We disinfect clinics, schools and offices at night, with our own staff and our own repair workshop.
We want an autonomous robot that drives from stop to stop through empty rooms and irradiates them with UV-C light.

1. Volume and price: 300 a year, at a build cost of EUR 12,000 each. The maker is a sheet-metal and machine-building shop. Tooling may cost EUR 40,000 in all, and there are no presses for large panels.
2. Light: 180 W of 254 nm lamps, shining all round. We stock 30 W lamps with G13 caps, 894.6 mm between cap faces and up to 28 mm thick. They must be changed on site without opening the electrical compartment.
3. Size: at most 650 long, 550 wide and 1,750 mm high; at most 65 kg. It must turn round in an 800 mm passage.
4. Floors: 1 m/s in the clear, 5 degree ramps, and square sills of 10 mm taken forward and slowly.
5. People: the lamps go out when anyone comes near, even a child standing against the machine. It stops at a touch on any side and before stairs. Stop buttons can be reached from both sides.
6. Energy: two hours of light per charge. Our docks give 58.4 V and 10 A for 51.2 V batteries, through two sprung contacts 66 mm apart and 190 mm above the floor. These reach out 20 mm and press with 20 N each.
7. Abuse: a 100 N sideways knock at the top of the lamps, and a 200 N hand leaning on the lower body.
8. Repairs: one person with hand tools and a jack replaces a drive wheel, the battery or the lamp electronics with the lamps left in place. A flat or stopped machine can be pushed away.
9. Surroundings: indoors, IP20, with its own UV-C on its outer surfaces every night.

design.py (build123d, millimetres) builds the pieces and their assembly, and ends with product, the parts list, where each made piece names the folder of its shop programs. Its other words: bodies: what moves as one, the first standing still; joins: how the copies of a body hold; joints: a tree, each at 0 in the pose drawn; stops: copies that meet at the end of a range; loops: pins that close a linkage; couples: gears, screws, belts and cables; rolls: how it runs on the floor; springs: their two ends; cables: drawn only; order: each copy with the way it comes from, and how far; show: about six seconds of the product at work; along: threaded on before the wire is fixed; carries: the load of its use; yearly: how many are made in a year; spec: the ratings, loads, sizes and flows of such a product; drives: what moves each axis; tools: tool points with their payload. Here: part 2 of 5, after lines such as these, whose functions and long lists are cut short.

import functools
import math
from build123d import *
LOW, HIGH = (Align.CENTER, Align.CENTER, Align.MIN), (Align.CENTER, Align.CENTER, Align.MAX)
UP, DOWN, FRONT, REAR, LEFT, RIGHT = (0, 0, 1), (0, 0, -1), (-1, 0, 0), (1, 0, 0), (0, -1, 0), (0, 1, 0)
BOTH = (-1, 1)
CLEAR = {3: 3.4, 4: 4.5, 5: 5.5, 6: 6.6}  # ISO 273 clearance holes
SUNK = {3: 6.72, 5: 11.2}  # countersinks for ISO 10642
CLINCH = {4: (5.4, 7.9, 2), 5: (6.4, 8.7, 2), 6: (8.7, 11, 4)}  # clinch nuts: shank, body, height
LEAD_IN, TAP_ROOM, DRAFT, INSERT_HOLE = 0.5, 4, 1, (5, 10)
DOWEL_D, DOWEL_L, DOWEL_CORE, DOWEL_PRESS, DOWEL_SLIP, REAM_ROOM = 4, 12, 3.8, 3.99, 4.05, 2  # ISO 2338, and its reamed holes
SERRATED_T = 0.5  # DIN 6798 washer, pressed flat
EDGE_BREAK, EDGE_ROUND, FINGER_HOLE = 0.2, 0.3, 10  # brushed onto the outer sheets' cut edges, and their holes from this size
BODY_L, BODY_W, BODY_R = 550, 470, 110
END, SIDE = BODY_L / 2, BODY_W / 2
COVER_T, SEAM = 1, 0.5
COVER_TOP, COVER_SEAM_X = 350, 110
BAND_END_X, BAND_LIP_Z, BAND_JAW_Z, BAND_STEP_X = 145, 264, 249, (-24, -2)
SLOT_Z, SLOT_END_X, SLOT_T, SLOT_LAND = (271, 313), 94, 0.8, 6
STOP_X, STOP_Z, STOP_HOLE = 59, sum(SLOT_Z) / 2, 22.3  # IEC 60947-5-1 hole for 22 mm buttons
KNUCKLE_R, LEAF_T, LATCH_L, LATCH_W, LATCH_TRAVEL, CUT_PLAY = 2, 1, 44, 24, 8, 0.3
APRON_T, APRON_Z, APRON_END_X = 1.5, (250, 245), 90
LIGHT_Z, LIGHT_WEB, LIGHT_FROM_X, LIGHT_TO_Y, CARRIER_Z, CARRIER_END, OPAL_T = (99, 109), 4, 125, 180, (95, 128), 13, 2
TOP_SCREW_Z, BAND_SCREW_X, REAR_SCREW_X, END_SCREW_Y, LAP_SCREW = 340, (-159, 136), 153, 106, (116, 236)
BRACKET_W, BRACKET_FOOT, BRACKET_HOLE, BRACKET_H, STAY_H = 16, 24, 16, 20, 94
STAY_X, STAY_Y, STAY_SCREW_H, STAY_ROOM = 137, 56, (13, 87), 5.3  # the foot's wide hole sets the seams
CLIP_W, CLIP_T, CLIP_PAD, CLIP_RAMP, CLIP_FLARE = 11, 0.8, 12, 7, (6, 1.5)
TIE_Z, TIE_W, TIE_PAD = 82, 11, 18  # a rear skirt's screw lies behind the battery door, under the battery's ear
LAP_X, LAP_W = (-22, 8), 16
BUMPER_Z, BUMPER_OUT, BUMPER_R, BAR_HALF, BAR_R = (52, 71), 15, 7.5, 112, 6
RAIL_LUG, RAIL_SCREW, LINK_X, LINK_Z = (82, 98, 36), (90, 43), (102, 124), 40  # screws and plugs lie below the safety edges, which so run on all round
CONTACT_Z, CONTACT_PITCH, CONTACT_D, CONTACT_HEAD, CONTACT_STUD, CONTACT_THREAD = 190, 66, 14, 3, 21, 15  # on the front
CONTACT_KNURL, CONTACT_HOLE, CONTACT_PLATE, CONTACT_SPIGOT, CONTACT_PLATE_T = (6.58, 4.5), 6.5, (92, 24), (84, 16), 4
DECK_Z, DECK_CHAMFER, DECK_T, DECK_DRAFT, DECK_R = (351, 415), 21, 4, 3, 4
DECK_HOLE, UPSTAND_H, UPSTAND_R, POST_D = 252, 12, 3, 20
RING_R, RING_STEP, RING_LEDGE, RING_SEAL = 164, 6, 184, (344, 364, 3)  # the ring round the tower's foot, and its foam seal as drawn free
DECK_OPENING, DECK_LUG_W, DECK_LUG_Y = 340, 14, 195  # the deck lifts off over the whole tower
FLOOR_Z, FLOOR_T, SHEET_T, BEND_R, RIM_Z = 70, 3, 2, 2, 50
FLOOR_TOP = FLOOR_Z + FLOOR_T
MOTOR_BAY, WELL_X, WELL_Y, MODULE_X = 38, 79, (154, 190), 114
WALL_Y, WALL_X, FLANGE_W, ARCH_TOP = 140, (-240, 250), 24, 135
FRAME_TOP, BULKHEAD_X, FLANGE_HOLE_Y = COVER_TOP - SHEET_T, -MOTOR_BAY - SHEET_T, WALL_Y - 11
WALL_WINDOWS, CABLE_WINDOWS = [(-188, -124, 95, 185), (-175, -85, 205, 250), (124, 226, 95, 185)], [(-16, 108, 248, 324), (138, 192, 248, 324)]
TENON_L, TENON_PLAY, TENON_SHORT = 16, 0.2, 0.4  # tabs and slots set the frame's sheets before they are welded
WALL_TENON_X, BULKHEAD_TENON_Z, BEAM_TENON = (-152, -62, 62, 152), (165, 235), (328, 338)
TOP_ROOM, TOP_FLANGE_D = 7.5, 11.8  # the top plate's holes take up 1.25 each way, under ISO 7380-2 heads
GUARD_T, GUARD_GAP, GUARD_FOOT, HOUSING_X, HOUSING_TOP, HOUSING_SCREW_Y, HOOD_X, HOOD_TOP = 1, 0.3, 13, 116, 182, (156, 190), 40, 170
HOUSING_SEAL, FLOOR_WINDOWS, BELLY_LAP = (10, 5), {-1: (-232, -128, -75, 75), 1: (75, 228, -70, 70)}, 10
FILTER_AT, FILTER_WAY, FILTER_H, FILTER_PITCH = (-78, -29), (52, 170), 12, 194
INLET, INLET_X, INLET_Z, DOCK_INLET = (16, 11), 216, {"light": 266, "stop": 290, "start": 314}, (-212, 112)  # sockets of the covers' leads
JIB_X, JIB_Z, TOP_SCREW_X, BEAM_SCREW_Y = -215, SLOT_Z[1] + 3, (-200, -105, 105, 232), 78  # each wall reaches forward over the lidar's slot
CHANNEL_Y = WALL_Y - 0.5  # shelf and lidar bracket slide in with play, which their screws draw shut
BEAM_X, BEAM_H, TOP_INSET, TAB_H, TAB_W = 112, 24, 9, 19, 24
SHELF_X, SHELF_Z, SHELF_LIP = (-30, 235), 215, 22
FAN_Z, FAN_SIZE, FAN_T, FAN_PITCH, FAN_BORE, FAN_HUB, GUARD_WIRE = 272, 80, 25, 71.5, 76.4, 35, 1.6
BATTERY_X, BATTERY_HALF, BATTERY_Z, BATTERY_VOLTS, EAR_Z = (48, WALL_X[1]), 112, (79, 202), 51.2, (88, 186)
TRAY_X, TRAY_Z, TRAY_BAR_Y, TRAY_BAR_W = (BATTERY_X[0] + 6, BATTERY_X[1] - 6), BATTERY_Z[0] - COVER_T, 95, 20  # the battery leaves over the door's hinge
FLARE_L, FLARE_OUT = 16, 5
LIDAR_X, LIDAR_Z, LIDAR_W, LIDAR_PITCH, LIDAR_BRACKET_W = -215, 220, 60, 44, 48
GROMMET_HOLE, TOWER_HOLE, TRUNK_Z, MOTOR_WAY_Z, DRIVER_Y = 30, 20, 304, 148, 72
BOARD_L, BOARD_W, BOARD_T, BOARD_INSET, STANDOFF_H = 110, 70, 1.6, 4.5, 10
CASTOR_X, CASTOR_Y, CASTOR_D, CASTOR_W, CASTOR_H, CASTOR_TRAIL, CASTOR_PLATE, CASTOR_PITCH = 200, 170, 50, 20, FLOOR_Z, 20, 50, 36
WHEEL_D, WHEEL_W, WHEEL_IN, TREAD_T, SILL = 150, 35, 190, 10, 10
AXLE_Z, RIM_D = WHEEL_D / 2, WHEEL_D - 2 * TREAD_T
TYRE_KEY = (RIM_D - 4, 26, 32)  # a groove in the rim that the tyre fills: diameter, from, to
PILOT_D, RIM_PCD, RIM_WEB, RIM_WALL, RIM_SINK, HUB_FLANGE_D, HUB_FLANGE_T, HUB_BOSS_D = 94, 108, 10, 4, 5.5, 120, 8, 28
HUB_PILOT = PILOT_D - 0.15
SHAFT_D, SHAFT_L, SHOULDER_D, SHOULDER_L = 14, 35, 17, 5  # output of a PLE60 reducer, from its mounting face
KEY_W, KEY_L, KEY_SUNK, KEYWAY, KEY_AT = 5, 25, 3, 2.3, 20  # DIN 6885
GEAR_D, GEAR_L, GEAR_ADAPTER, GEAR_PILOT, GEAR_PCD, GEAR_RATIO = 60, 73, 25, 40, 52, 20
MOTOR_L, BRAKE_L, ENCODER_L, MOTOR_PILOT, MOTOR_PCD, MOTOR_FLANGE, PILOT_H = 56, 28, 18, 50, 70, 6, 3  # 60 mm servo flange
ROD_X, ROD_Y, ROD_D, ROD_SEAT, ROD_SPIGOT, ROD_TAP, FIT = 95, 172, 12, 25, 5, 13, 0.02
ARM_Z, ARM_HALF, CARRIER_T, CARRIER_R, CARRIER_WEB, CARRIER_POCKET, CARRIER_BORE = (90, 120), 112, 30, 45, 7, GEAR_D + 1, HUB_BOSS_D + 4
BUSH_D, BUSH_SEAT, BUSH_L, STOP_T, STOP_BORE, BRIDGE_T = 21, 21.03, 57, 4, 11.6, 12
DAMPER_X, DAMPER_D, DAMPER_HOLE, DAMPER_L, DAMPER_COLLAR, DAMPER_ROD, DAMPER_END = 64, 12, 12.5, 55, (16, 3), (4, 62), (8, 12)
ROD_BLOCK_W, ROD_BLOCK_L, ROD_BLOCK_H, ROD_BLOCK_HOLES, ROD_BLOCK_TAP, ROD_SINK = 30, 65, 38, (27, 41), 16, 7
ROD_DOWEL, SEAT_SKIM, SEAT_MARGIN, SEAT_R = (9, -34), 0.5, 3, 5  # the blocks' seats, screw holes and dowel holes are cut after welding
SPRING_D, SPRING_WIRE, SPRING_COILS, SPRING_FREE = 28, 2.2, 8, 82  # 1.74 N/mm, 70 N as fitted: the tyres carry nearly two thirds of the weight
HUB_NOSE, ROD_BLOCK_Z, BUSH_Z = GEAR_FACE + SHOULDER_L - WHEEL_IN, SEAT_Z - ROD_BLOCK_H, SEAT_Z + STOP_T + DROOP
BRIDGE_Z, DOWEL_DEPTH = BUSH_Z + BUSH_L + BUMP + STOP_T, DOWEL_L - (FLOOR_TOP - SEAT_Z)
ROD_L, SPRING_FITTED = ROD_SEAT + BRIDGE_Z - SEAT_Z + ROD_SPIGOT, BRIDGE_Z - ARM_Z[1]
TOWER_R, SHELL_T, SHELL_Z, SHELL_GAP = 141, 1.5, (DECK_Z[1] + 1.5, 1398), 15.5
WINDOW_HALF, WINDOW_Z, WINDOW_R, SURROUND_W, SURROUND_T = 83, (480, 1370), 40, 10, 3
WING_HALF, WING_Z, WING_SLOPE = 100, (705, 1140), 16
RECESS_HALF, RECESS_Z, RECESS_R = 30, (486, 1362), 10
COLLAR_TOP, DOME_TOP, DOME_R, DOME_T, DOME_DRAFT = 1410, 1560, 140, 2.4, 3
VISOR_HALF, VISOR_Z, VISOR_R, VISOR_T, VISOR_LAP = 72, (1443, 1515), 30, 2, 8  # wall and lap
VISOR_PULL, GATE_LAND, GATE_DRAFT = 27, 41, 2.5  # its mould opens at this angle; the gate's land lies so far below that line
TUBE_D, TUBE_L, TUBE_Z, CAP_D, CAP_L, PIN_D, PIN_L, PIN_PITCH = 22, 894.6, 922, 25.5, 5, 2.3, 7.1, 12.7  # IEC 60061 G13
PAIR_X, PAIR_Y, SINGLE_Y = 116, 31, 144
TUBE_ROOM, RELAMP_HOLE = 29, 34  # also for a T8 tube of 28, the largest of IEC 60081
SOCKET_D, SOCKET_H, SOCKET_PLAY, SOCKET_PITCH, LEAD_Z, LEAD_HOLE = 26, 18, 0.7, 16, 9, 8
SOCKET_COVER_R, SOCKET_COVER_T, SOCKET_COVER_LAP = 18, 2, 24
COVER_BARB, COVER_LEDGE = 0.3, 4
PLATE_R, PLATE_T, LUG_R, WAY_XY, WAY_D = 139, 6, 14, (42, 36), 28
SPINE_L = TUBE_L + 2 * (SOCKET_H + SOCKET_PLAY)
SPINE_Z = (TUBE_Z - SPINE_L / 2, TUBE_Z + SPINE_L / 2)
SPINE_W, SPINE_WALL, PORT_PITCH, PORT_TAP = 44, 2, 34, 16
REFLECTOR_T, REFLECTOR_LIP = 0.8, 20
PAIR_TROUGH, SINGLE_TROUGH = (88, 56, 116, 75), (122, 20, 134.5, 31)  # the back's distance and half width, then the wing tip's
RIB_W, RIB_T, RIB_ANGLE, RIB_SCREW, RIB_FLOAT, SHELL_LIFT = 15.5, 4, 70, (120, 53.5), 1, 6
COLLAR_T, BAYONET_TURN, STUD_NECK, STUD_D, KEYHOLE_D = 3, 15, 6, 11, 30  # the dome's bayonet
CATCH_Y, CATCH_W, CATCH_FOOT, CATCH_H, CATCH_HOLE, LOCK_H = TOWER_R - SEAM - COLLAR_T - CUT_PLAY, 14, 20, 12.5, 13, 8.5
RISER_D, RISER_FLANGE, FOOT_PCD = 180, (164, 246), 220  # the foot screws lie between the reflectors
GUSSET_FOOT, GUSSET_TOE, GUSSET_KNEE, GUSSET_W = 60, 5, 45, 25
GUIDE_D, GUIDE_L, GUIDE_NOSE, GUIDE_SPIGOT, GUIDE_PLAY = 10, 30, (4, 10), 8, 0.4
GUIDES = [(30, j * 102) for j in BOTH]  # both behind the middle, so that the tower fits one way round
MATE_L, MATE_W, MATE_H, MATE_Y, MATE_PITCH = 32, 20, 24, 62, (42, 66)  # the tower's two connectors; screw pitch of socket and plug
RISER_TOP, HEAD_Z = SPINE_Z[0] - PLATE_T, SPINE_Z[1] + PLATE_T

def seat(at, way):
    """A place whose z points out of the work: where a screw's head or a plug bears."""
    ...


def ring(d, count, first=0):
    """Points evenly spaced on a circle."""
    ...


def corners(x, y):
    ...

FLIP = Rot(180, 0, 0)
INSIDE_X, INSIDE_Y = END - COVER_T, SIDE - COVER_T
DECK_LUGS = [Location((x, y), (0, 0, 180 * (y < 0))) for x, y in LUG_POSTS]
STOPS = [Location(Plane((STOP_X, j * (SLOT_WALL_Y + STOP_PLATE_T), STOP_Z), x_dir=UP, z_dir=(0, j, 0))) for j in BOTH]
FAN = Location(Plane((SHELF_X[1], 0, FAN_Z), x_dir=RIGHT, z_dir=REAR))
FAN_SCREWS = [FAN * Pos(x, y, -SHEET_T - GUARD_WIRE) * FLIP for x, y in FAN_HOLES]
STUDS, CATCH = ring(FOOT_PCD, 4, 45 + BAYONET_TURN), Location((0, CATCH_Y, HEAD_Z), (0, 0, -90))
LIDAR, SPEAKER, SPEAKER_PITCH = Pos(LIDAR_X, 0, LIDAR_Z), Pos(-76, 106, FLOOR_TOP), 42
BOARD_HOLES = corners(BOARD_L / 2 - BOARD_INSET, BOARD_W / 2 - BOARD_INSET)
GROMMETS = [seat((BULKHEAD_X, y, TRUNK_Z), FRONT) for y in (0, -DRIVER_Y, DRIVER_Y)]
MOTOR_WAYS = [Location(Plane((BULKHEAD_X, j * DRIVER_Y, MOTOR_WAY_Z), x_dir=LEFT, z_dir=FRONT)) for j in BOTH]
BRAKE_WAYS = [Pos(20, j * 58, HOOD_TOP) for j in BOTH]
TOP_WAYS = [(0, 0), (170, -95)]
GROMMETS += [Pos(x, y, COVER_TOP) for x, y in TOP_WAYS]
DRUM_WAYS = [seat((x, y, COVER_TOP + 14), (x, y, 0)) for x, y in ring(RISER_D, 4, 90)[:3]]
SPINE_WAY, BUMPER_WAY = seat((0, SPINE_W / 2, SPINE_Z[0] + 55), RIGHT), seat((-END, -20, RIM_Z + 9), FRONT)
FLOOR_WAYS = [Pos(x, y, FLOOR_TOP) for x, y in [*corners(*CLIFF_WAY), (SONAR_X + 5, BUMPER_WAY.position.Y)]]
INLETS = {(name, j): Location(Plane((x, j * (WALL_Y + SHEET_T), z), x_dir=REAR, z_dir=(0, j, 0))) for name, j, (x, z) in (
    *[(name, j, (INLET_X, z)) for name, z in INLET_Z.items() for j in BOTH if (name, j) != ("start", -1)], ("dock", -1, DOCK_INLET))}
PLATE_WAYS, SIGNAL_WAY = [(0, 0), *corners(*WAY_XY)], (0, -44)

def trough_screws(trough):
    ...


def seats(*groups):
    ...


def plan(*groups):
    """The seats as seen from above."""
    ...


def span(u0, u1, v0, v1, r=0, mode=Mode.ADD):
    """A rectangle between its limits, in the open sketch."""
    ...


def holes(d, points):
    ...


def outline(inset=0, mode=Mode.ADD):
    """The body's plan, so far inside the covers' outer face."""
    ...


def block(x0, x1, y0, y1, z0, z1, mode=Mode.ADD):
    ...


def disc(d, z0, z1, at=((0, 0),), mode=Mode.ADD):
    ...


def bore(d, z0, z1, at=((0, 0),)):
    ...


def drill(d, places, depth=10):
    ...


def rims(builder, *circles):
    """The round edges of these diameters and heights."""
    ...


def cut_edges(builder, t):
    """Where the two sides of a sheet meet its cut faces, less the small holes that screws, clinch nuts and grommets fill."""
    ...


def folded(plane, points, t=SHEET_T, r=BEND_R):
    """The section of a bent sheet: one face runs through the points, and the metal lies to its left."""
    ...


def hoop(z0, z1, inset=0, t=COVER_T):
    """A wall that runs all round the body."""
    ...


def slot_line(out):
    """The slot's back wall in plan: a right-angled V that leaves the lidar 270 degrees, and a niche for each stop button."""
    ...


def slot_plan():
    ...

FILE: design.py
def make_slot_floor():
    with BuildPart() as floor:
        extrude(slot_plan(), SLOT_T, dir=UP)
        bore(LIDAR_W + 2, 0, SLOT_T, [(LIDAR_X, 0)])
    return floor.part


def make_slot_ceiling():
    with BuildPart() as ceiling:
        extrude(slot_plan(), SLOT_T, dir=UP)
    return ceiling.part


def make_slot_wall():
    with BuildPart() as wall:
        extrude(folded(Plane.XY.offset(SLOT_Z[0]), slot_line(INSIDE_Y), COVER_T, COVER_T), SLOT_Z[1] - SLOT_Z[0], dir=UP)
        drill(STOP_HOLE, STOPS)
    return wall.part


def make_slot_apron():
    """Hangs under the slot's floor, and backs the front cover's upper edge."""
    with BuildPart() as apron:
        hoop(APRON_Z[1], SLOT_Z[0] - SLOT_T, COVER_T + CUT_PLAY, APRON_T)
        block(APRON_END_X, END, -SIDE, SIDE, 0, COVER_TOP, Mode.SUBTRACT)
        block(-END, BAND_STEP_X[0], -SIDE, SIDE, 0, APRON_Z[0], Mode.SUBTRACT)
    return apron.part


def make_skirt_bracket(height=BRACKET_H):
    with BuildPart() as bracket:
        extrude(folded(Plane.XZ, [(0, height), (0, 0), (BRACKET_FOOT, 0)]), BRACKET_W / 2, both=True)
        bore(STAY_ROOM, 0, SHEET_T, [(BRACKET_HOLE, 0)])
    return bracket.part


def make_cover_stay():
    """Stays on the floor. Front cover and skirt are screwed to the two in front, and clip onto the two at the sides."""
    with BuildPart() as stay:
        add(make_skirt_bracket(STAY_H))
        drill(CLINCH[4][0], [seat((0, 0, h), FRONT) for h in STAY_SCREW_H])
    return stay.part


def make_cover_clip():
    """Its tongue slides behind a stay, with play, as the cover goes on."""
    half, (flare, out), gap = BRACKET_W / 2, CLIP_FLARE, SHEET_T + CUT_PLAY
    with BuildPart() as clip:
        extrude(folded(Plane.XZ, [(-half - CLIP_RAMP - CLIP_PAD, 0), (-half - CLIP_RAMP, 0), (-half, gap), (half, gap), (half + flare, gap + out)], CLIP_T, COVER_T), CLIP_W / 2, both=True)
    return clip.part


def make_skirt_tie():
    """Welded into a rear skirt's corner, and screwed to the side wall's flange."""
    centre, r = Vector(END - BODY_R, SIDE - BODY_R), math.sqrt((BODY_R - COVER_T) ** 2 - (TIE_PAD / 2) ** 2)
    x = WALL_X[1] + SHEET_T
    angle = math.acos((x - centre.X) / r) + TIE_PAD / 2 / r
    touch, along = centre + Vector(math.cos(angle), math.sin(angle)) * r, Vector(-math.sin(angle), math.cos(angle))
    knee, tip = touch + along * ((x - touch.X) / along.X), touch + along * (TIE_PAD / 2)
    with BuildPart() as tie:
        extrude(folded(Plane.XY, [(x, FLANGE_HOLE_Y - 8), (knee.X, knee.Y), (tip.X, tip.Y)]), TIE_W / 2, both=True)
        drill(STAY_ROOM, [seat((x, FLANGE_HOLE_Y, 0), REAR)])
    return tie.part


def make_lap_plate():
    """Joins the front cover to the rear one; the left one is also the hatch's stop."""
    with BuildPart() as plate:
        with BuildSketch():
            span(*LAP_X, -LAP_W / 2, LAP_W / 2, 2)
            holes(CLINCH[4][0], [(0, 0)])
        extrude(amount=SHEET_T)
    return plate.part


def make_contact_block():
    with BuildPart() as insulator:
        with BuildSketch():
            SlotOverall(*CONTACT_PLATE)
        extrude(amount=CONTACT_PLATE_T)
        with BuildSketch():
            SlotOverall(*CONTACT_SPIGOT)
        extrude(amount=-0.8 * COVER_T)
        bore(CONTACT_HOLE, -COVER_T, CONTACT_PLATE_T, ring(CONTACT_PITCH, 2))
    return insulator.part


def make_contact_backing():
    with BuildPart() as backing:
        with BuildSketch():
            SlotOverall(*CONTACT_PLATE)
            holes(CLEAR[5], ring(CONTACT_PITCH, 2))
        extrude(amount=CONTACT_PLATE_T)
    return backing.part


def make_charge_contact():
    with BuildPart() as contact:
        disc(CONTACT_D, 0, CONTACT_HEAD)
        disc(CONTACT_KNURL[0], -CONTACT_KNURL[1], 0)  # knurled, so that it stays still while its nuts are tightened
        disc(5, -CONTACT_STUD, 0)
        chamfer(rims(contact, (CONTACT_D, CONTACT_HEAD), (5, -CONTACT_STUD)), LEAD_IN)
    return contact.part


def make_bumper():
    with BuildPart() as bumper:
        with BuildSketch(Plane.XY.offset(BUMPER_Z[0])):
            outline(-BUMPER_OUT)
        extrude(amount=BUMPER_Z[1] - BUMPER_Z[0])
        fillet(bumper.edges().filter_by(Plane.XY), BUMPER_R)
        with BuildSketch():
            outline()
            span(-BODY_L, BAR_HALF, -BODY_W, BODY_W)
        extrude(amount=FLOOR_TOP, mode=Mode.SUBTRACT)
    return bumper.part


def make_side_rail():
    """Bridges the gap in the rim beside a wheel, and comes off with its safety edge; its screws sit in two lugs below that."""
    half = BAR_HALF - SEAM / 2
    with BuildPart() as rail:
        with BuildSketch(Plane.XZ.offset(SIDE)):
            span(-half, half, RIM_Z, FLOOR_TOP, 1)
            for i in BOTH:
                span(i * RAIL_LUG[0], i * RAIL_LUG[1], RAIL_LUG[2], RIM_Z + 5)
        extrude(amount=SHEET_T)
        drill(STAY_ROOM, seats("bumper"))
    return rail.part


def make_side_bumper():
    half = BAR_HALF - SEAM / 2
    with BuildPart() as bar:
        block(-half, half, 0, BUMPER_OUT - SHEET_T, 0, FLOOR_TOP - RIM_Z)
        fillet(bar.edges().filter_by(Axis.X).group_by(Axis.Y)[-1], BAR_R)
    return bar.part


def deck_form(inset, past=0):
    """The deck as a solid, so far inside its outer face and past its rim."""
    z0, z1 = DECK_Z
    lean = math.tan(math.radians(DECK_DRAFT))
    knee = z1 - DECK_CHAMFER - inset * math.tan(math.radians(22.5))
    with BuildPart() as form:
        with BuildSketch(Plane.XY.offset(z0 - past)):
            outline(inset - past * lean)
        extrude(amount=knee - z0 + past, taper=DECK_DRAFT)
        extrude(form.faces().sort_by(Axis.Z)[-1], z1 - inset - knee, taper=45)
        fillet(form.edges().filter_by(Plane.XY).filter_by_position(Axis.Z, knee - 1, z1 + 1), DECK_R + DECK_T - inset)
    return form.part


def make_deck():
    """With its four side screws out it lifts off over the tower, and lays ballasts and inverter open."""
    with BuildPart() as deck:
        add(deck_form(0))
        add(deck_form(DECK_T, 1), mode=Mode.SUBTRACT)
        bore(DECK_OPENING, *DECK_Z)
    return deck.part


def ring_line(past=0):
    """The deck ring's underside, as radius and height: upstand, flat, step and ledge."""
    flat, lean = DECK_Z[1] - DECK_T, math.tan(math.radians(DECK_DRAFT))
    knee, rise = RING_R - DECK_T * math.tan(math.radians(22.5)), UPSTAND_H + DECK_T
    return [(DECK_HOLE / 2 - past * lean, flat + rise + past), (DECK_HOLE / 2 + rise * lean, flat), (knee, flat),
            (knee + RING_STEP, flat - RING_STEP), (RING_LEDGE + past, flat - RING_STEP)]


def make_deck_ring():
    """Stays under the tower, flush with the deck, which is sealed onto its ledge. Its upstand keeps spills off the lamp gear."""
    with BuildPart() as collar:
        revolve(folded(Plane.XZ, ring_line(), DECK_T, UPSTAND_R))
    return collar.part


def make_deck_seal():
    """Drawn free; the deck squeezes it by a third."""
    bore_d, d, t = RING_SEAL
    return washer(d, bore_d, t)


def make_deck_lug():
    """Hangs from a post through a notch in the top plate, and takes a screw through the band or the rear cover."""
    out = INSIDE_Y - DECK_LUG_Y
    with BuildPart() as lug:
        extrude(folded(Plane.YZ, [(out, COVER_TOP - TAB_H), (out, COVER_TOP), (-POST_D / 2 + SHEET_T, COVER_TOP)], r=1.2), DECK_LUG_W / 2, both=True)
        bore(STAY_ROOM, FRAME_TOP, COVER_TOP)
        drill(CLINCH[4][0], [seat((0, out, TOP_SCREW_Z), RIGHT)])
    return lug.part


def make_deck_post():
    with BuildPart() as post:
        disc(POST_D, 0, DECK_Z[1] - DECK_T - COVER_TOP)
        bore(INSERT_HOLE[0], 0, INSERT_HOLE[1])
    return post.part


# Skin of the tower; these pieces lie about its axis, with heights from the floor


def rolled_face(view, side_view=None):
    """The part of the tower's outer face that lies inside a view from the rear."""
    with BuildPart() as drum:
        Cylinder(TOWER_R, DOME_TOP, rotation=(0, 0, 180), align=LOW)
        extrude(view, 2 * TOWER_R, dir=REAR, mode=Mode.INTERSECT)
        if side_view:
            extrude(side_view, 2 * TOWER_R, both=True, mode=Mode.SUBTRACT)
    return max(drum.faces().filter_by(GeomType.CYLINDER), key=lambda face: face.area)


def make_tower_shell(brushed=True):
    edge = SURROUND_W - 1
    with BuildSketch(Plane.YZ) as view:
        span(-2 * TOWER_R, 2 * TOWER_R, *SHELL_Z)
        span(edge - WINDOW_HALF, WINDOW_HALF - edge, WINDOW_Z[0] + edge, WINDOW_Z[1] - edge, WINDOW_R - edge, Mode.SUBTRACT)
    with BuildSketch(Plane.XZ) as recess:
        span(-SHELL_GAP, SHELL_GAP, 0, DOME_TOP)
        span(-RECESS_HALF, RECESS_HALF, *RECESS_Z, RECESS_R)
    with BuildPart() as shell:
        thicken(rolled_face(view.sketch, recess.sketch), -SHELL_T)
        if brushed:
            chamfer(cut_edges(shell, SHELL_T), EDGE_BREAK)
    return shell.part


def make_surround(brushed=True):
    wing = [(WINDOW_HALF, WING_Z[0]), (WING_HALF, WING_Z[0] + WING_SLOPE), (WING_HALF, WING_Z[1] - WING_SLOPE), (WINDOW_HALF, WING_Z[1])]
    with BuildSketch(Plane.YZ) as view:
        span(-WINDOW_HALF, WINDOW_HALF, *WINDOW_Z, WINDOW_R)
        Polygon(*wing, *[(-y, z) for y, z in wing[::-1]], align=None)
        span(SURROUND_W - WINDOW_HALF, WINDOW_HALF - SURROUND_W, WINDOW_Z[0] + SURROUND_W, WINDOW_Z[1] - SURROUND_W, WINDOW_R - SURROUND_W, Mode.SUBTRACT)
        fillet(view.vertices().filter_by_position(Axis.Y, WING_Z[0] - 1, WING_Z[1] + 1), 8)
    with BuildPart() as surround:
        thicken(rolled_face(view.sketch), SURROUND_T)
        if brushed:
            fillet(surround.faces().sort_by(SortBy.AREA)[-1].edges(), EDGE_ROUND)
    return surround.part


def make_shell_rib():
    with BuildPart() as rib:
        with BuildSketch():
            Circle(TOWER_R - SHELL_T)
            Circle(TOWER_R - SHELL_T - RIB_W, mode=Mode.SUBTRACT)
            span(TOWER_R * math.cos(math.radians(RIB_ANGLE)), TOWER_R, -TOWER_R, TOWER_R, mode=Mode.INTERSECT)
            holes(CLEAR[4], corners(*RIB_SCREW))
            holes(SOCKET_D + 2, [(PAIR_X, j * PAIR_Y) for j in BOTH])
            holes(RELAMP_HOLE, [(PAIR_X, 0)])
        extrude(amount=RIB_T)
    return rib.part


def socket_cover(length):
    """A half-round cover over a side tube's socket; z = 0 is the lamp plate's face. Its jaws snap round the socket, and a ledge reaches behind the plate."""
    grip, mouth = SOCKET_D / 2 + 0.15, SOCKET_D / 2 - COVER_BARB
    with BuildPart() as cover:
        with BuildSketch(Plane.XY.offset(-length)):
            Circle(SOCKET_COVER_R)
            span(-SOCKET_COVER_R, 0, -SOCKET_COVER_R, SOCKET_COVER_R)
            holes(2 * (TOWER_R + SEAM + CUT_PLAY), [(-SINGLE_Y, 0)])
        extrude(amount=length + SOCKET_COVER_LAP)
        block(-7, 0, 1.1 - SHELL_GAP, SHELL_GAP - 1.1, 0.2, SOCKET_H)
        for z, depth in ((0.2, PLATE_T + 0.6), (-PLATE_T - 0.4 - COVER_LEDGE, length)):
            with BuildSketch(Plane.XY.offset(z)):
                with Locations((-SOCKET_COVER_R, 0)):
                    SlotCenterToCenter(2 * SOCKET_COVER_R, 2 * (SOCKET_COVER_R - SOCKET_COVER_T))
            extrude(amount=-depth, mode=Mode.SUBTRACT)
        bore(TUBE_ROOM, SOCKET_H, SOCKET_COVER_LAP)
        with BuildSketch():
            Circle(grip)
            Polygon((0, mouth), (-4.5, mouth), (-8, mouth + 1.5), (-8, -mouth - 1.5), (-4.5, -mouth), (0, -mouth), align=None)
        extrude(amount=SOCKET_COVER_LAP, mode=Mode.SUBTRACT)
    return cover.part


def make_lower_socket_cover():
    return socket_cover(SPINE_Z[0] - SHELL_Z[0])


def make_upper_socket_cover():
    return socket_cover(SHELL_Z[1] - SPINE_Z[1])


def dome_radius(z, inset):
    """The radius of the dome's drafted foot."""
    lean = math.radians(DOME_DRAFT)
    return (DOME_R - inset) / math.cos(lean) + (DOME_TOP - DOME_R - z) * math.tan(lean)


def dome_form(inset, foot=COLLAR_TOP + CUT_PLAY):
    """The dome as a solid, so far inside its outer face."""
    r, lean = DOME_R - inset, math.radians(DOME_DRAFT)
    tangent = (r * math.cos(lean), DOME_TOP - DOME_R + r * math.sin(lean))
    with BuildPart() as form:
        with BuildSketch(Plane.YZ):
            with BuildLine():
                Polyline((0, DOME_TOP - inset), (0, foot), (dome_radius(foot, inset), foot), tangent)
                RadiusArc(tangent, (0, DOME_TOP - inset), -r)
            make_face()
        revolve()
    return form.part


def visor_view(grow):
    with BuildSketch(Plane.YZ) as view:
        span(-VISOR_HALF - grow, VISOR_HALF + grow, VISOR_Z[0] - grow, VISOR_Z[1] + grow, VISOR_R + grow)
    return view.sketch


def make_dome():
    with BuildPart() as dome:
        add(dome_form(0))
        add(dome_form(DOME_T, COLLAR_TOP - 1), mode=Mode.SUBTRACT)
        extrude(visor_view(0), 2 * DOME_R, dir=REAR, mode=Mode.SUBTRACT)
    return dome.part

def make_visor():
    """Blanks the opening for the optional camera from inside. Its rim stands square to the sphere, with a flat land for the gate below."""
    with BuildPart() as visor:
        with BuildPart(mode=Mode.PRIVATE) as form:
            add(dome_form(DOME_T + 0.1))
            extrude(visor_view(VISOR_LAP), DOME_R, mode=Mode.INTERSECT)
        thicken(form.faces().filter_by(GeomType.SPHERE)[0], -VISOR_T)
        split(bisect_by=Plane(Pos(0, 0, DOME_TOP - DOME_R) * Rot(0, GATE_DRAFT - VISOR_PULL, 0)).offset(-GATE_LAND))
    return visor.part


def make_collar(drilled=True):
    """The dark ring under the dome: a spigot carries the dome, and four tabs the studs of its bayonet."""
    out, foot, ledge, spigot, lean = TOWER_R - SEAM, SHELL_Z[1] + CUT_PLAY, COLLAR_TOP - COLLAR_T, COLLAR_TOP + 10, 0.25
    root, tip = dome_radius(COLLAR_TOP, DOME_T + 0.15), dome_radius(spigot, DOME_T + 0.15)
    with BuildPart() as collar:
        with BuildSketch(Plane.XZ) as section:
            Polygon((out - COLLAR_T + lean, foot), (out, foot), (out - lean, COLLAR_TOP), (root, COLLAR_TOP), (tip, spigot), (tip - 0.8, spigot + 1),
                    (root - COLLAR_T + lean, spigot + 1), (root - COLLAR_T, ledge), (out - COLLAR_T, ledge), align=None)
            fillet(section.vertices().sort_by_distance((out - COLLAR_T, ledge))[0], 1)
        revolve()
        with BuildSketch(Plane.XY.offset(ledge)):
            with PolarLocations(root - 1, len(STUDS), 45 + BAYONET_TURN):
                RectangleRounded(root - FOOT_PCD / 2 + STUD_NECK, STUD_D + 2, 1, align=(Align.MAX, Align.CENTER))
        extrude(amount=COLLAR_T, taper=DRAFT)
        bore(STUD_NECK + 0.1, ledge, COLLAR_TOP, STUDS)
        if drilled:
            with Locations(*seats("dome lock")):
                CounterSinkHole(CLEAR[3] / 2, SUNK[3] / 2, 2 * COLLAR_T, 90)
    return collar.part


def make_dome_stud():
    """Its shoulder, z = 0, stands on the upper lamp plate, and its head turns in under it."""
    under, top = -PLATE_T - CUT_PLAY, COLLAR_TOP - HEAD_Z
    with BuildPart() as stud:
        disc(STUD_NECK, under, top)
        disc(STUD_D, 0, top - COLLAR_T)
        disc(STUD_D, under - COLLAR_T, under)
        chamfer(rims(stud, (STUD_NECK, top), (STUD_D, under)), LEAD_IN)
    return stud.part


def make_dome_catch():
    """Takes the screw that locks the dome's bayonet."""
    with BuildPart() as catch:
        extrude(folded(Plane.XZ, [(0, CATCH_H), (0, 0), (CATCH_FOOT, 0)]), CATCH_W / 2, both=True)
        bore(CLEAR[4], 0, SHEET_T, [(CATCH_HOLE, 0)])
        drill(3, [seat((0, 0, LOCK_H), FRONT)], SHEET_T)
    return catch.part


def reflector(trough, tubes):
    """A folded trough, open toward +x, with a lip at each end."""
    back, half, tip, reach = trough
    lip, gap = back - REFLECTOR_LIP, RIB_FLOAT + RIB_T + SHELL_LIFT + 1
    with BuildPart() as sheet:
        extrude(folded(Plane.XY.offset(gap), [(tip, -reach), (back, -half), (back, half), (tip, reach)], REFLECTOR_T, 1), SPINE_L - 2 * gap, dir=UP)
        extrude(folded(Plane.XZ, [(lip, 0), (back, 0), (back, SPINE_L), (lip, SPINE_L)], REFLECTOR_T, 1), half - 10, both=True)
        bore(CLEAR[4], 0, SPINE_L, trough_screws(trough))
        drill(LEAD_HOLE, [seat((back, y, z), REAR) for y in tubes for z in (LEAD_Z, SPINE_L - LEAD_Z)], 2)
    return sheet.part


def make_pair_reflector():
    return reflector(PAIR_TROUGH, (-PAIR_Y, PAIR_Y))


def make_single_reflector():
    return reflector(SINGLE_TROUGH, (0,))


def make_uv_tube():
    with BuildPart() as tube:
        Cylinder(TUBE_D / 2, TUBE_L)
        for i in BOTH:
            disc(CAP_D, i * (TUBE_L / 2 - CAP_L), i * TUBE_L / 2)
            disc(PIN_D, i * TUBE_L / 2, i * (TUBE_L / 2 + PIN_L), ring(PIN_PITCH, 2, 90))
    return tube.part


# Welded frame: two floor halves, bridged over the motors by two side walls


def floor_half(i):
    """The plan of the front (-1) or rear (1) floor, with its share of the wheel wells."""
    def own(*groups):
        return [p for p in plan(*groups) if i * p[0] > 0]

    with BuildSketch() as view:
        outline(SHEET_T)
        span(-i * BODY_L, i * MOTOR_BAY, -SIDE, SIDE, mode=Mode.SUBTRACT)
        for j in BOTH:
            span(0, i * WELL_X, j * WELL_Y[0], j * SIDE, mode=Mode.SUBTRACT)
            span(0, i * MODULE_X, j * WELL_Y[0], j * WELL_Y[1], 3, Mode.SUBTRACT)
        span(*FLOOR_WINDOWS[i], 15, Mode.SUBTRACT)
        with Locations(*[(x, j * (WALL_Y + SHEET_T + (TENON_PLAY - FLOOR_T) / 2)) for x in WALL_TENON_X for j in BOTH if i * x > 0]):
            Rectangle(TENON_L + TENON_PLAY, FLOOR_T, mode=Mode.SUBTRACT)  # bulkhead and cross beam hold the walls against the slots' outer edges
        holes(CLINCH[5][0], own("castors"))
        holes(CLINCH[4][0], own("front stays", "stays", "housings", "hood foot", "computer", "sonars", "cliff sensors", "filter"))
        holes(LEAD_HOLE, [(place.position.X, place.position.Y) for place in FLOOR_WAYS])
    return view.sketch


def seat_view(i, j):
    """The cutter's sweep over a rod block, in the floor's underside; it runs out into the wheel well."""
    with BuildSketch() as view:
        span(i * (WELL_X - SEAT_R - 1), i * (ROD_X + ROD_BLOCK_W / 2 + SEAT_MARGIN), j * (WELL_Y[1] - 2 * SEAT_R), j * (ROD_Y + ROD_BLOCK_L - ROD_BLOCK_W / 2 + SEAT_MARGIN), SEAT_R)
    return view.sketch


def block_seats(i):
    for j in BOTH:
        extrude(seat_view(i, j), SEAT_SKIM, mode=Mode.SUBTRACT)
    bore(DOWEL_SLIP, 0, FLOOR_T, plan("left dowels", "right dowels"))
    bore(CLEAR[6], 0, FLOOR_T, plan("left module", "right module"))


def make_front_floor(brushed=True, machined=True):
    with BuildPart() as floor:
        extrude(floor_half(-1), FLOOR_T)
        with BuildSketch(Pos(*FILTER_AT)):  # the air's way in; the computer's base closes the other window
            RectangleRounded(*FILTER_WAY, 5)
        extrude(amount=FLOOR_T, mode=Mode.SUBTRACT)
        bore(3, 0, FLOOR_T, plan("speaker"))
        with Locations((SPEAKER.position.X, SPEAKER.position.Y)):
            bore(10.5, 0, FLOOR_T, [(0, 0), *ring(28, 6)])  # the loudspeaker's grille
        if brushed:
            chamfer(cut_edges(floor, FLOOR_T), EDGE_BREAK)
        if machined:
            block_seats(-1)
    return floor.part


def make_rear_floor(machined=True):
    with BuildPart() as floor:
        extrude(floor_half(1), FLOOR_T)
        bore(CLEAR[4] + CUT_PLAY, 0, FLOOR_T, plan("door hinge"))  # room to set the seams
        if machined:
            block_seats(1)
    return floor.part


def make_frame_rim(brushed=True):
    """Runs round one floor half, and ends at the wheel wells, so that a wheel comes off sideways."""
    with BuildPart() as rim:
        hoop(RIM_Z, FLOOR_TOP, 0, SHEET_T)
        split(bisect_by=Plane.YZ.offset(-WELL_X), keep=Keep.BOTTOM)
        for j in BOTH:  # lugs for the side rails
            block(-RAIL_LUG[1], -RAIL_LUG[0], j * (SIDE - SHEET_T), j * SIDE, RAIL_LUG[2], RIM_Z + 5)
        drill(CLINCH[4][0], seats("bumper"))
        drill(LEAD_HOLE, [BUMPER_WAY])
        if brushed:
            chamfer(cut_edges(rim, SHEET_T), EDGE_BREAK)
    return rim.part


def side_wall():
    """What both walls have, as it lies on the right."""
    x0, x1 = WALL_X
    out, edge, bend = WALL_Y + SHEET_T, WALL_Y + SHEET_T - FLANGE_W, BEND_R + SHEET_T
    with BuildPart() as wall:
        with BuildSketch(Plane.XZ.offset(-out)) as view:
            span(x0, x1 - bend - 2, FLOOR_TOP, SLOT_Z[0] - SLOT_T)
            span(BULKHEAD_X, x1 - bend - 2, FLOOR_TOP, FRAME_TOP - bend)
            span(JIB_X, BULKHEAD_X, JIB_Z, FRAME_TOP - bend)
            fillet(view.vertices().sort_by_distance((BULKHEAD_X, JIB_Z))[0], BEND_R)
            span(-MOTOR_BAY, MOTOR_BAY, 0, ARCH_TOP, 25, Mode.SUBTRACT)
            for window in WALL_WINDOWS + CABLE_WINDOWS:
                span(*window, 10, Mode.SUBTRACT)
            for x in WALL_TENON_X:
                span(x - TENON_L / 2, x + TENON_L / 2, FLOOR_Z + TENON_SHORT, FLOOR_TOP)
            for x, z, length in [*[(BULKHEAD_X, z, TENON_L) for z in BULKHEAD_TENON_Z], (BEAM_X, sum(BEAM_TENON) / 2, BEAM_TENON[1] - BEAM_TENON[0])]:
                with Locations((x + SHEET_T / 2, z)):
                    Rectangle(SHEET_T + TENON_PLAY, length + TENON_PLAY, mode=Mode.SUBTRACT)
            with Locations(*[(p.position.X, p.position.Z) for p in seats("lidar bracket")[2:]]):
                SlotCenterToCenter(4, CLEAR[4], rotation=90, mode=Mode.SUBTRACT)  # for levelling the lidar
        extrude(amount=SHEET_T)
        extrude(folded(Plane.YZ.offset(JIB_X), [(out, FRAME_TOP - 10), (out, FRAME_TOP), (edge, FRAME_TOP)]), x1 - bend - 2 - JIB_X, dir=REAR)
        extrude(folded(Plane.XY.offset(FLOOR_TOP), [(x1, edge), (x1, out), (x1 - 10, out)]), EAR_Z[1] - FLOOR_TOP, dir=UP)
        drill(CLINCH[4][0], seats("rear skirts"))
        drill(CLINCH[5][0], seats("top plate", "battery"))
        drill(CLEAR[4], seats("shelf"))
    return wall.part


def inlet_holes():
    with Locations(*INLETS.values()):
        Box(*[size + TENON_PLAY for size in INLET], 2 * SHEET_T, mode=Mode.SUBTRACT)


def make_right_wall():
    with BuildPart() as wall:
        add(side_wall())
        inlet_holes()
    return wall.part


def make_left_wall():
    with BuildPart() as wall:
        add(side_wall().mirror(Plane.XZ))
        inlet_holes()
        drill(CLINCH[4][0], seats("service rail", "standby battery"))
    return wall.part


def cross_member(x, foot, tenons):
    """A web with tabs into the side walls, and a flange under the top plate."""
    half = WALL_Y + SHEET_T - FLANGE_W - 1
    block(x, x + SHEET_T, -WALL_Y, WALL_Y, foot, FRAME_TOP - 7)
    for low, high in tenons:
        block(x, x + SHEET_T, TENON_SHORT - WALL_Y - SHEET_T, WALL_Y + SHEET_T - TENON_SHORT, low, high)
    extrude(folded(Plane.XZ, [(x + FLANGE_W, FRAME_TOP), (x, FRAME_TOP), (x, FRAME_TOP - 10)]), half, both=True)


def make_bulkhead():
    with BuildPart() as bulkhead:
        cross_member(BULKHEAD_X, FLOOR_TOP, [(z - TENON_L / 2, z + TENON_L / 2) for z in BULKHEAD_TENON_Z])
        with BuildSketch(Plane.YZ):  # air ways, and cooling for the drivers' backs
            for j in BOTH:
                span(j * (DRIVER_Y - 38), j * (DRIVER_Y + 38), 188, 280, 10)
        extrude(amount=BULKHEAD_X, mode=Mode.SUBTRACT)
        drill(GROMMET_HOLE, GROMMETS[:3] + MOTOR_WAYS)
        drill(CLINCH[4][0], seats("drivers", "hood head"))
    return bulkhead.part


def make_cross_beam():
    with BuildPart() as beam:
        cross_member(BEAM_X, FRAME_TOP - BEAM_H, [BEAM_TENON])
        drill(CLINCH[5][0], seats("top plate"))
    return beam.part


def make_battery_tray():
    """Both guides flare at the door, and lead the battery in."""
    half, top, (x0, x1) = BATTERY_HALF + 2, TRAY_Z + 25, TRAY_X
    knee, relief = x1 - FLARE_L, 4 * COVER_T
    with BuildPart() as tray:
        extrude(folded(Plane.YZ.offset(x0), [(-half, top), (-half, TRAY_Z), (half, TRAY_Z), (half, top)], COVER_T, COVER_T), knee - relief - x0, dir=REAR)
        block(x0, x1, relief - half, half - relief, TRAY_Z, TRAY_Z + COVER_T)
        for j in BOTH:
            flare = [(x1, j * (half + FLARE_OUT)), (knee, j * half), (knee - 2 * relief, j * half)]
            extrude(folded(Plane.XY.offset(TRAY_Z + relief), flare[::j], COVER_T, COVER_T), top - TRAY_Z - relief, dir=UP)
    return tray.part


def make_tray_bar():
    with BuildPart() as bar:
        Box(TRAY_Z - FLOOR_TOP, TRAY_BAR_W, TRAY_X[1] - TRAY_X[0], align=LOW)
    return bar.part


def housing_line(inset=0):
    return [(HOUSING_X - inset, FLOOR_TOP), (HOUSING_X - inset, HOUSING_TOP - inset), (inset - HOUSING_X, HOUSING_TOP - inset), (inset - HOUSING_X, FLOOR_TOP)]


def make_wheel_housing():
    """Shuts wheel and suspension off from the electrics; it is open toward the covers, against which a foam strip seals it."""
    start, toe = WALL_Y + SHEET_T + GUARD_GAP, HOUSING_X + GUARD_FOOT
    with BuildPart() as housing:
        extrude(folded(Plane.XZ.offset(start), [(-toe, FLOOR_TOP), *housing_line(GUARD_T)[::-1], (toe, FLOOR_TOP)], GUARD_T, GUARD_T), INSIDE_Y - OPAL_T - SEAM - start, dir=LEFT)
        for i in BOTH:  # the feet end short of the stays
            block(i * (HOUSING_X - GUARD_T), i * toe, -SIDE, -HOUSING_SCREW_Y[1] - GUARD_FOOT, FLOOR_TOP, FLOOR_TOP + 2.5 * GUARD_T, Mode.SUBTRACT)
        drill(STAY_ROOM, seats("housings"))
    return housing.part


def make_housing_seal():
    """Drawn as it lies against the covers and the light carrier."""
    wide, thick = HOUSING_SEAL
    with BuildPart() as seal:
        extrude(folded(Plane.XZ.offset(INSIDE_Y - wide), housing_line(GUARD_T), thick, GUARD_T), wide, dir=LEFT)
        block(-HOUSING_X, HOUSING_X, -SIDE, OPAL_T - INSIDE_Y, *CARRIER_Z, Mode.SUBTRACT)
    return seal.part


def make_motor_hood():
    """Roofs the slot between the floor halves, so that the sealed gearmotors alone hang in the open."""
    under, back = HOOD_TOP - GUARD_T, HOOD_X - GUARD_T
    line = [(-MOTOR_BAY, HOOD_TOP + GUARD_FOOT), (-MOTOR_BAY, under), (back, under), (back, FLOOR_TOP), (HOOD_X + GUARD_FOOT, FLOOR_TOP)]
    with BuildPart() as hood:
        extrude(folded(Plane.XZ, line, GUARD_T, GUARD_T), CHANNEL_Y, both=True)
        drill(STAY_ROOM, seats("hood foot", "hood head"))
        drill(LEAD_HOLE, BRAKE_WAYS)
    return hood.part


def make_belly_plate(brushed=True):
    """Closes the window under the battery."""
    with BuildPart() as plate:
        with BuildSketch():
            span(*[limit + i * BELLY_LAP for limit, i in zip(FLOOR_WINDOWS[1], 2 * BOTH)], 20)
        extrude(amount=GUARD_T)
        if brushed:
            chamfer(cut_edges(plate, GUARD_T), EDGE_BREAK)
    return plate.part


def make_top_plate():
    low = COVER_TOP - TAB_H
    with BuildPart() as plate:
        with BuildSketch(Plane.XY.offset(FRAME_TOP)):
            outline(TOP_INSET)
        extrude(amount=SHEET_T)
        tab = [(INSIDE_Y, low), (INSIDE_Y, COVER_TOP), (-INSIDE_Y, COVER_TOP), (-INSIDE_Y, low)]  # tabs for the covers
        extrude(folded(Plane.YZ.offset(BAND_SCREW_X[1] + TAB_W / 3), tab), TAB_W, dir=FRONT)
        for j in BOTH:
            extrude(folded(Plane.XZ.offset(j * END_SCREW_Y), [(INSIDE_X, low), (INSIDE_X, COVER_TOP), (-INSIDE_X, COVER_TOP), (-INSIDE_X, low)]), TAB_W / 2, both=True)
        with BuildSketch(Plane.XY.offset(FRAME_TOP)):
            span(-240, -196, -68, 68, 12)
            span(158, 232, -40, 70, 12)
            for j in BOTH:
                span(-80, 80, j * 155, j * 208, 12)
            with Locations(*DECK_LUGS):
                span(-DECK_LUG_W / 2 - 1, DECK_LUG_W / 2 + 1, 1 - POST_D / 2, SIDE - DECK_LUG_Y, 2)
        extrude(amount=SHEET_T, mode=Mode.SUBTRACT)
        bore(GROMMET_HOLE, FRAME_TOP, COVER_TOP, TOP_WAYS)
        drill(CLEAR[5], seats("top plate")[:1])  # this one places it
        drill(TOP_ROOM, seats("top plate")[1:])
        drill(STAY_ROOM, seats("deck ring"))
        drill(CLINCH[5][0], seats("earth"))
        drill(CLINCH[4][0], seats("band", "rear cover", "lamp gear", "camera", "low sensors"))
    return plate.part


def make_riser_drum():
    with BuildPart() as drum:
        with BuildSketch(Plane.XZ):
            span(RISER_D / 2 - SHEET_T, RISER_D / 2, COVER_TOP, RISER_TOP - FLOOR_T)
        revolve(revolution_arc=359.7)
        drill(TOWER_HOLE, [place * Pos(0, 0, 1) for place in DRUM_WAYS])
    return drum.part


def make_riser_flange():
    with BuildPart() as flange:
        with BuildSketch():
            Circle(RISER_FLANGE[1] / 2)
            holes(RISER_FLANGE[0], [(0, 0)])
            for j in BOTH:  # a web for each of the tower's sockets
                span(-RISER_FLANGE[0] / 2, RISER_FLANGE[0] / 2, j * (MATE_Y - MATE_W), j * RISER_D / 2)
                with Locations((0, j * MATE_Y)):
                    Rectangle(MATE_L + 1, MATE_W + 1, mode=Mode.SUBTRACT)
            holes(GUIDE_SPIGOT + 0.15, GUIDES)
            holes(3, plan("tower socket"))
            holes(LEAD_HOLE, plan("tower earth"))
            holes(CLINCH[6][0], plan("tower foot"))
        extrude(amount=FLOOR_T)
    return flange.part


def make_riser_gusset():
    """Leads the tower's moment from the riser to a screw in the side wall."""
    height = RISER_TOP - FLOOR_T - COVER_TOP
    with BuildPart() as gusset:
        with BuildSketch():
            Polygon((0, 0), (GUSSET_FOOT, 0), (GUSSET_FOOT, GUSSET_TOE), (GUSSET_W, GUSSET_KNEE), (GUSSET_W, height), (0, height), align=None)
        extrude(amount=SHEET_T)
    return gusset.part


def make_guide_pin():
    """Two of them place the tower before its plugs reach their sockets."""
    tip, nose = GUIDE_NOSE
    with BuildPart() as pin:
        disc(GUIDE_SPIGOT, -FLOOR_T, 0)
        disc(GUIDE_D, 0, GUIDE_L - nose)
        with Locations((0, 0, GUIDE_L - nose)):
            Cone(GUIDE_D / 2, tip / 2, nose, align=LOW)
    return pin.part


def make_shelf():
    (x0, x1), low, under = SHELF_X, SHELF_Z - SHELF_LIP, SHELF_Z - SHEET_T
    with BuildPart() as shelf:
        extrude(folded(Plane.YZ.offset(x0), [(CHANNEL_Y, low), (CHANNEL_Y, SHELF_Z), (-CHANNEL_Y, SHELF_Z), (-CHANNEL_Y, low)]), x1 - x0 - 10, dir=REAR)
        extrude(folded(Plane.XZ, [(x1 - 20, under), (x1, under), (x1, FAN_Z + FAN_SIZE / 2 + 4)]), FAN_SIZE / 2 + 6, both=True)
        drill(FAN_BORE, [FAN])
        drill(5.8, FAN_SCREWS)
        drill(CLINCH[4][0], seats("shelf nuts", "shelf units nuts"), SHEET_T)
        bore(4.2, under, SHELF_Z, plan("standoffs"))
    return shelf.part


def make_lidar_bracket():
    with BuildPart() as bracket:
        channel = [(CHANNEL_Y, LIDAR_Z - SHELF_LIP), (CHANNEL_Y, LIDAR_Z), (-CHANNEL_Y, LIDAR_Z), (-CHANNEL_Y, LIDAR_Z - SHELF_LIP)]
        extrude(folded(Plane.YZ.offset(LIDAR_X), channel), LIDAR_BRACKET_W / 2, both=True)
        drill(CLINCH[4][0], seats("lidar bracket"))
        drill(CLEAR[3], seats("lidar"))
    return bracket.part


# Drive module. Pieces on the axle have z pointing outward.


def make_rod_block():
    with BuildPart() as foot:
        with BuildSketch():
            span(-ROD_BLOCK_W / 2, ROD_BLOCK_W / 2, ROD_BLOCK_W / 2 - ROD_BLOCK_L, ROD_BLOCK_W / 2, 3)
        extrude(amount=ROD_BLOCK_H)
        bore(ROD_D, ROD_BLOCK_H - ROD_SEAT, ROD_BLOCK_H)  # H7
        bore(CLEAR[6], 0, ROD_BLOCK_H)
        bore(11, 0, ROD_SINK)
        bore(6, ROD_BLOCK_H - ROD_BLOCK_TAP, ROD_BLOCK_H, [(0, -y) for y in ROD_BLOCK_HOLES])
        bore(5, ROD_BLOCK_H - ROD_BLOCK_TAP - TAP_ROOM, ROD_BLOCK_H, [(0, -y) for y in ROD_BLOCK_HOLES])
        bore(DOWEL_PRESS, ROD_BLOCK_H - DOWEL_DEPTH, ROD_BLOCK_H, [ROD_DOWEL])
        bore(DOWEL_CORE, ROD_BLOCK_H - DOWEL_DEPTH - REAM_ROOM, ROD_BLOCK_H, [ROD_DOWEL])
        chamfer(rims(foot, (ROD_D, ROD_BLOCK_H)), LEAD_IN)
    return foot.part


def make_guide_rod():
    with BuildPart() as rod:
        disc(ROD_D - FIT, 0, ROD_L)
        chamfer(rod.edges().filter_by(GeomType.CIRCLE), LEAD_IN)
        for end, way in ((0, 1), (ROD_L, -1)):
            bore(6, end, end + way * ROD_TAP)
            bore(5, end, end + way * (ROD_TAP + TAP_ROOM))
    return rod.part


def make_bridge():
    with BuildPart() as bridge:
        with BuildSketch():
            RectangleRounded(2 * ARM_HALF, CARRIER_T, 5)
        extrude(amount=BRIDGE_T)
        bore(ROD_D, 0, ROD_SPIGOT, ring(2 * ROD_X, 2))
        bore(CLEAR[6], 0, BRIDGE_T, ring(2 * ROD_X, 2))
        bore(CLEAR[4], 0, BRIDGE_T, [(DAMPER_X, 0)])
        chamfer(rims(bridge, (ROD_D, 0)), LEAD_IN)
    return bridge.part


def carrier_view():
    low, top = [z - AXLE_Z for z in ARM_Z]
    with BuildSketch() as view:
        Circle(CARRIER_R)
        span(-CARRIER_R, CARRIER_R, 0, top)
        span(-ARM_HALF, ARM_HALF, low, top, 2)
        fillet([v for v in view.vertices() if abs(v.Y - low) < 0.1 and abs(v.X) < CARRIER_R + 1], 10)
    return view.sketch


def make_carrier():
    """z points inward. The reducer stands clear in the pocket, and its pilot alone centres it."""
    face = CARRIER_WEB - CARRIER_T / 2
    with BuildPart() as carrier:
        extrude(carrier_view(), CARRIER_T / 2, both=True)
        bore(CARRIER_POCKET, face, CARRIER_T)
        bore(GEAR_PILOT, face - PILOT_H - LEAD_IN, face)  # H7
        bore(CARRIER_BORE, -CARRIER_T, face)
        chamfer(rims(carrier, (CARRIER_POCKET, CARRIER_T / 2), (GEAR_PILOT, face)), LEAD_IN)
        with Locations(*[seat((x, y, -CARRIER_T / 2), DOWN) for x, y in ring(GEAR_PCD, 4)]):
            CounterSinkHole(CLEAR[5] / 2, SUNK[5] / 2, CARRIER_WEB, 90)
        with Locations(*[seat((i * ROD_X, ARM_Z[1] - AXLE_Z, 0), RIGHT) for i in BOTH]):
            CounterSinkHole(BUSH_SEAT / 2, BUSH_D / 2 + LEAD_IN, ARM_Z[1] - ARM_Z[0], 90)  # a slip fit for retaining compound
        drill(DAMPER_HOLE, [seat((-DAMPER_X, ARM_Z[1] - AXLE_Z, 0), RIGHT)], ARM_Z[1] - ARM_Z[0])
    return carrier.part


def make_suspension_spring():
    with BuildPart() as spring:  # the room that its coils take as fitted
        disc(SPRING_D, 0, SPRING_FITTED)
        bore(SPRING_D - 2 * SPRING_WIRE, 0, SPRING_FITTED)
    return spring.part


def washer(d, hole, t):
    with BuildPart() as part:
        disc(d, 0, t)
        bore(hole, 0, t)
    return part.part


def make_stop_washer():
    return washer(BUSH_D + 1, STOP_BORE, STOP_T)


def make_hub():
    """The end screw draws it against the shoulder of the reducer's shaft, whose bearings carry the wheel's 180 N."""
    web = WHEEL_W - RIM_WEB
    with BuildPart() as hub:
        disc(HUB_BOSS_D, HUB_NOSE, web)
        disc(HUB_FLANGE_D, web - HUB_FLANGE_T, web)
        disc(HUB_PILOT, web, WHEEL_W)
        bore(SHAFT_D, HUB_NOSE, WHEEL_W)  # H7
        chamfer(rims(hub, (HUB_PILOT, WHEEL_W), (SHAFT_D, HUB_NOSE)), LEAD_IN)
        block(0, SHAFT_D / 2 + KEYWAY, -KEY_W / 2, KEY_W / 2, HUB_NOSE, WHEEL_W, Mode.SUBTRACT)
        bore(5, 0, web, ring(RIM_PCD, 6, 30))
    return hub.part


def make_wheel_rim():
    with BuildPart() as rim:
        disc(RIM_D, 0, WHEEL_W)
        bore(RIM_D, *TYRE_KEY[1:])
        disc(*TYRE_KEY)
        bore(RIM_D - 2 * RIM_WALL, 0, WHEEL_W - RIM_WEB)
        bore(PILOT_D, 0, WHEEL_W)
        chamfer(rims(rim, (PILOT_D, WHEEL_W - RIM_WEB)), LEAD_IN)
        with Locations(*[(x, y, WHEEL_W) for x, y in ring(RIM_PCD, 6, 30)]):
            CounterBoreHole(CLEAR[5] / 2, 5, RIM_SINK)
    return rim.part


def make_tyre():
    with BuildPart() as tyre:
        disc(WHEEL_D, 0, WHEEL_W)
        fillet(tyre.edges().filter_by(GeomType.CIRCLE), 3)
        bore(TYRE_KEY[0], 0, WHEEL_W)
        bore(RIM_D, 0, TYRE_KEY[1])
        bore(RIM_D, TYRE_KEY[2], WHEEL_W)
    return tyre.part


def make_hub_washer():
    return washer(SHAFT_D + 10, CLEAR[5], SHEET_T)


# Inside of the tower


def spine_view():
    ports = corners(PORT_PITCH / 2, PORT_PITCH / 2)
    boss = (SPINE_W - PORT_PITCH) / 2
    with BuildSketch() as view:
        RectangleRounded(SPINE_W, SPINE_W, boss - 1)
        Rectangle(SPINE_W - 2 * SPINE_WALL, SPINE_W - 2 * SPINE_WALL, mode=Mode.SUBTRACT)
        with Locations(*ports):
            RectangleRounded(2 * boss - 1, 2 * boss - 1, boss - 2.5)
        holes(5, ports)
        for angle in (45, -45):  # the screw ports open into the cable way
            Rectangle(PORT_PITCH * math.sqrt(2), 2.5, rotation=angle, mode=Mode.SUBTRACT)
    return view.sketch


def make_spine():
    with BuildPart() as spine:
        extrude(spine_view(), SPINE_L)
        for z in (0, SPINE_L - PORT_TAP):
            bore(6, z, z + PORT_TAP, plan("spine foot"))
        drill(TOWER_HOLE, [Pos(0, 0, -SPINE_Z[0]) * SPINE_WAY])
    return spine.part


def lamp_plate(sunk):
    """What both lamp plates have; sunk is the face away from the sockets."""
    with BuildSketch() as view:
        Circle(PLATE_R)
        SlotCenterToCenter(2 * SINGLE_Y, 2 * LUG_R, rotation=90)
        holes(WAY_D, PLATE_WAYS)
        holes(CLEAR[6], plan("spine foot"))
        holes(4, plan("reflector feet"))
    extrude(view.sketch, PLATE_T)
    with Locations(*[Pos(x, y) * sunk for x, y in plan("lower sockets")]):
        CounterSinkHole(CLEAR[3] / 2, SUNK[3] / 2, counter_sink_angle=90)

def make_lower_lamp_plate():
    with BuildPart() as plate:
        lamp_plate(FLIP)
        bore(CLEAR[6], 0, PLATE_T, plan("tower foot"))
        bore(5, 0, PLATE_T, plan("tower earth"))
        bore(4, 0, PLATE_T, plan("tower plug"))
        bore(DOWEL_PRESS, 0, PLATE_T, plan("shell pegs"))
        bore(GUIDE_D + GUIDE_PLAY, 0, PLATE_T, GUIDES)
        with BuildSketch(*[Pos(0, j * MATE_Y) for j in BOTH]):
            RectangleRounded(MATE_PITCH[0] + 12, MATE_W + 4, 3)
        extrude(amount=PLATE_T, mode=Mode.SUBTRACT)
    return plate.part


def make_upper_lamp_plate():
    with BuildPart() as plate:
        lamp_plate(Pos(0, 0, PLATE_T))
        bore(4, 0, PLATE_T, plan("head units", "upper ribs", "dome catch"))
        bore(WAY_D, 0, PLATE_T, [SIGNAL_WAY])
        with BuildSketch():  # keyholes for the dome's studs
            for angle in range(45, 360, 90):
                SlotArc(CenterArc((0, 0), FOOT_PCD / 2, angle, BAYONET_TURN), STUD_NECK + 2 * CUT_PLAY)
            with Locations(*plan("tower foot")):
                Circle(KEYHOLE_D / 2)
        extrude(amount=PLATE_T, mode=Mode.SUBTRACT)
        bore(RELAMP_HOLE, 0, PLATE_T, ring(2 * PAIR_X, 2))  # a paired tube is lifted into this hole to swing it out of the window
    return plate.part


def circuit_board():
    with BuildPart() as board:
        with BuildSketch():
            RectangleRounded(BOARD_L, BOARD_W, 3)
            holes(3.2, BOARD_HOLES)
        extrude(amount=BOARD_T)
    return board.part


def make_control_board():
    return circuit_board()


def make_power_board():
    return circuit_board()


# Bought parts


def hexagon(flats, z0, z1, mode=Mode.ADD):
    with BuildSketch(Plane.XY.offset(z0)) as section:
        RegularPolygon(flats / 2, 6, major_radius=False)
    extrude(section.sketch, z1 - z0, mode=mode)


@functools.cache
def make_fastener(name):
    kind, size = name.split(" M")
    d, length = (*map(int, size.split("x")), 0)[:2]
    key = {3: 2, 4: 2.5, 5: 3, 6: 4}[d]
    with BuildPart() as part:
        if kind in ("ISO7380", "ISO7380-2", "ISO4762", "ISO10642"):
            disc(d, -length, 0)
        if kind in ("ISO7380", "ISO7380-2"):
            disc({6: 10.5}.get(d, 1.9 * d), 0, 0.55 * d)
            fillet(part.edges().sort_by(Axis.Z)[-1], 0.45 * d)
            if kind == "ISO7380-2":
                disc(TOP_FLANGE_D, 0, 0.2 * d)
            hexagon(key, 0.2 * d, d, Mode.SUBTRACT)
        elif kind == "ISO4762":
            disc(1.5 * d + 1, 0, d)
            hexagon(d - 1, d / 2, d, Mode.SUBTRACT)
        elif kind == "ISO10642":
            Cone(d / 2, 1.12 * d, 0.62 * d, align=HIGH)
            hexagon(key, -0.4 * d, 0, Mode.SUBTRACT)
        elif kind == "DIN6798":
            add(washer(2 * d, d + 0.3, SERRATED_T))
            with PolarLocations(d, 10):
                Box(0.4 * d, 0.1 * d, d, mode=Mode.SUBTRACT)
        else:
            if kind == "ISO4032":
                hexagon(1.6 * d, 0, 0.94 * d)
            elif kind == "CLINCH":
                disc(CLINCH[d][0], -0.9, 0)
                disc(CLINCH[d][1], 0, CLINCH[d][2])
            elif kind == "STANDOFF":
                disc(4.2, 0, length)
            else:
                disc(d + 1, -length, 0)
            bore(d, -20, 20)
    return part.part


def make_dowel():
    with BuildPart() as dowel:
        disc(DOWEL_D, 0, DOWEL_L)
        chamfer(dowel.edges().filter_by(GeomType.CIRCLE), 0.4)
    return dowel.part


def make_tapping_screw(d, length):
    with BuildPart() as screw:
        disc(1.9 * d, 0, 0.82 * d)
        fillet(screw.edges().sort_by(Axis.Z)[-1], 0.36 * d)
        disc(d, -length, 0)
        chamfer(rims(screw, (d, -length)), 0.4 * d)
        with BuildSketch(screw.faces().sort_by(Axis.Z)[-1]):
            for angle in (0, 90):
                Rectangle(d, 0.22 * d, rotation=angle)
        extrude(amount=-0.44 * d, mode=Mode.SUBTRACT)
    return screw.part


def make_castor_plate():
    with BuildPart() as plate:
        with BuildSketch():
            RectangleRounded(CASTOR_PLATE, CASTOR_PLATE, 5)
            holes(CLEAR[5], corners(CASTOR_PITCH / 2, CASTOR_PITCH / 2))
        extrude(amount=-SHEET_T)
        disc(30, -5.5, -SHEET_T)  # upper ball race
        disc(8, -12, 0)
        disc(12, -13, -11.4)
    return plate.part


CASTOR_AXLE = Location((CASTOR_TRAIL, 0, CASTOR_D / 2 - CASTOR_H), (90, 0, 0))
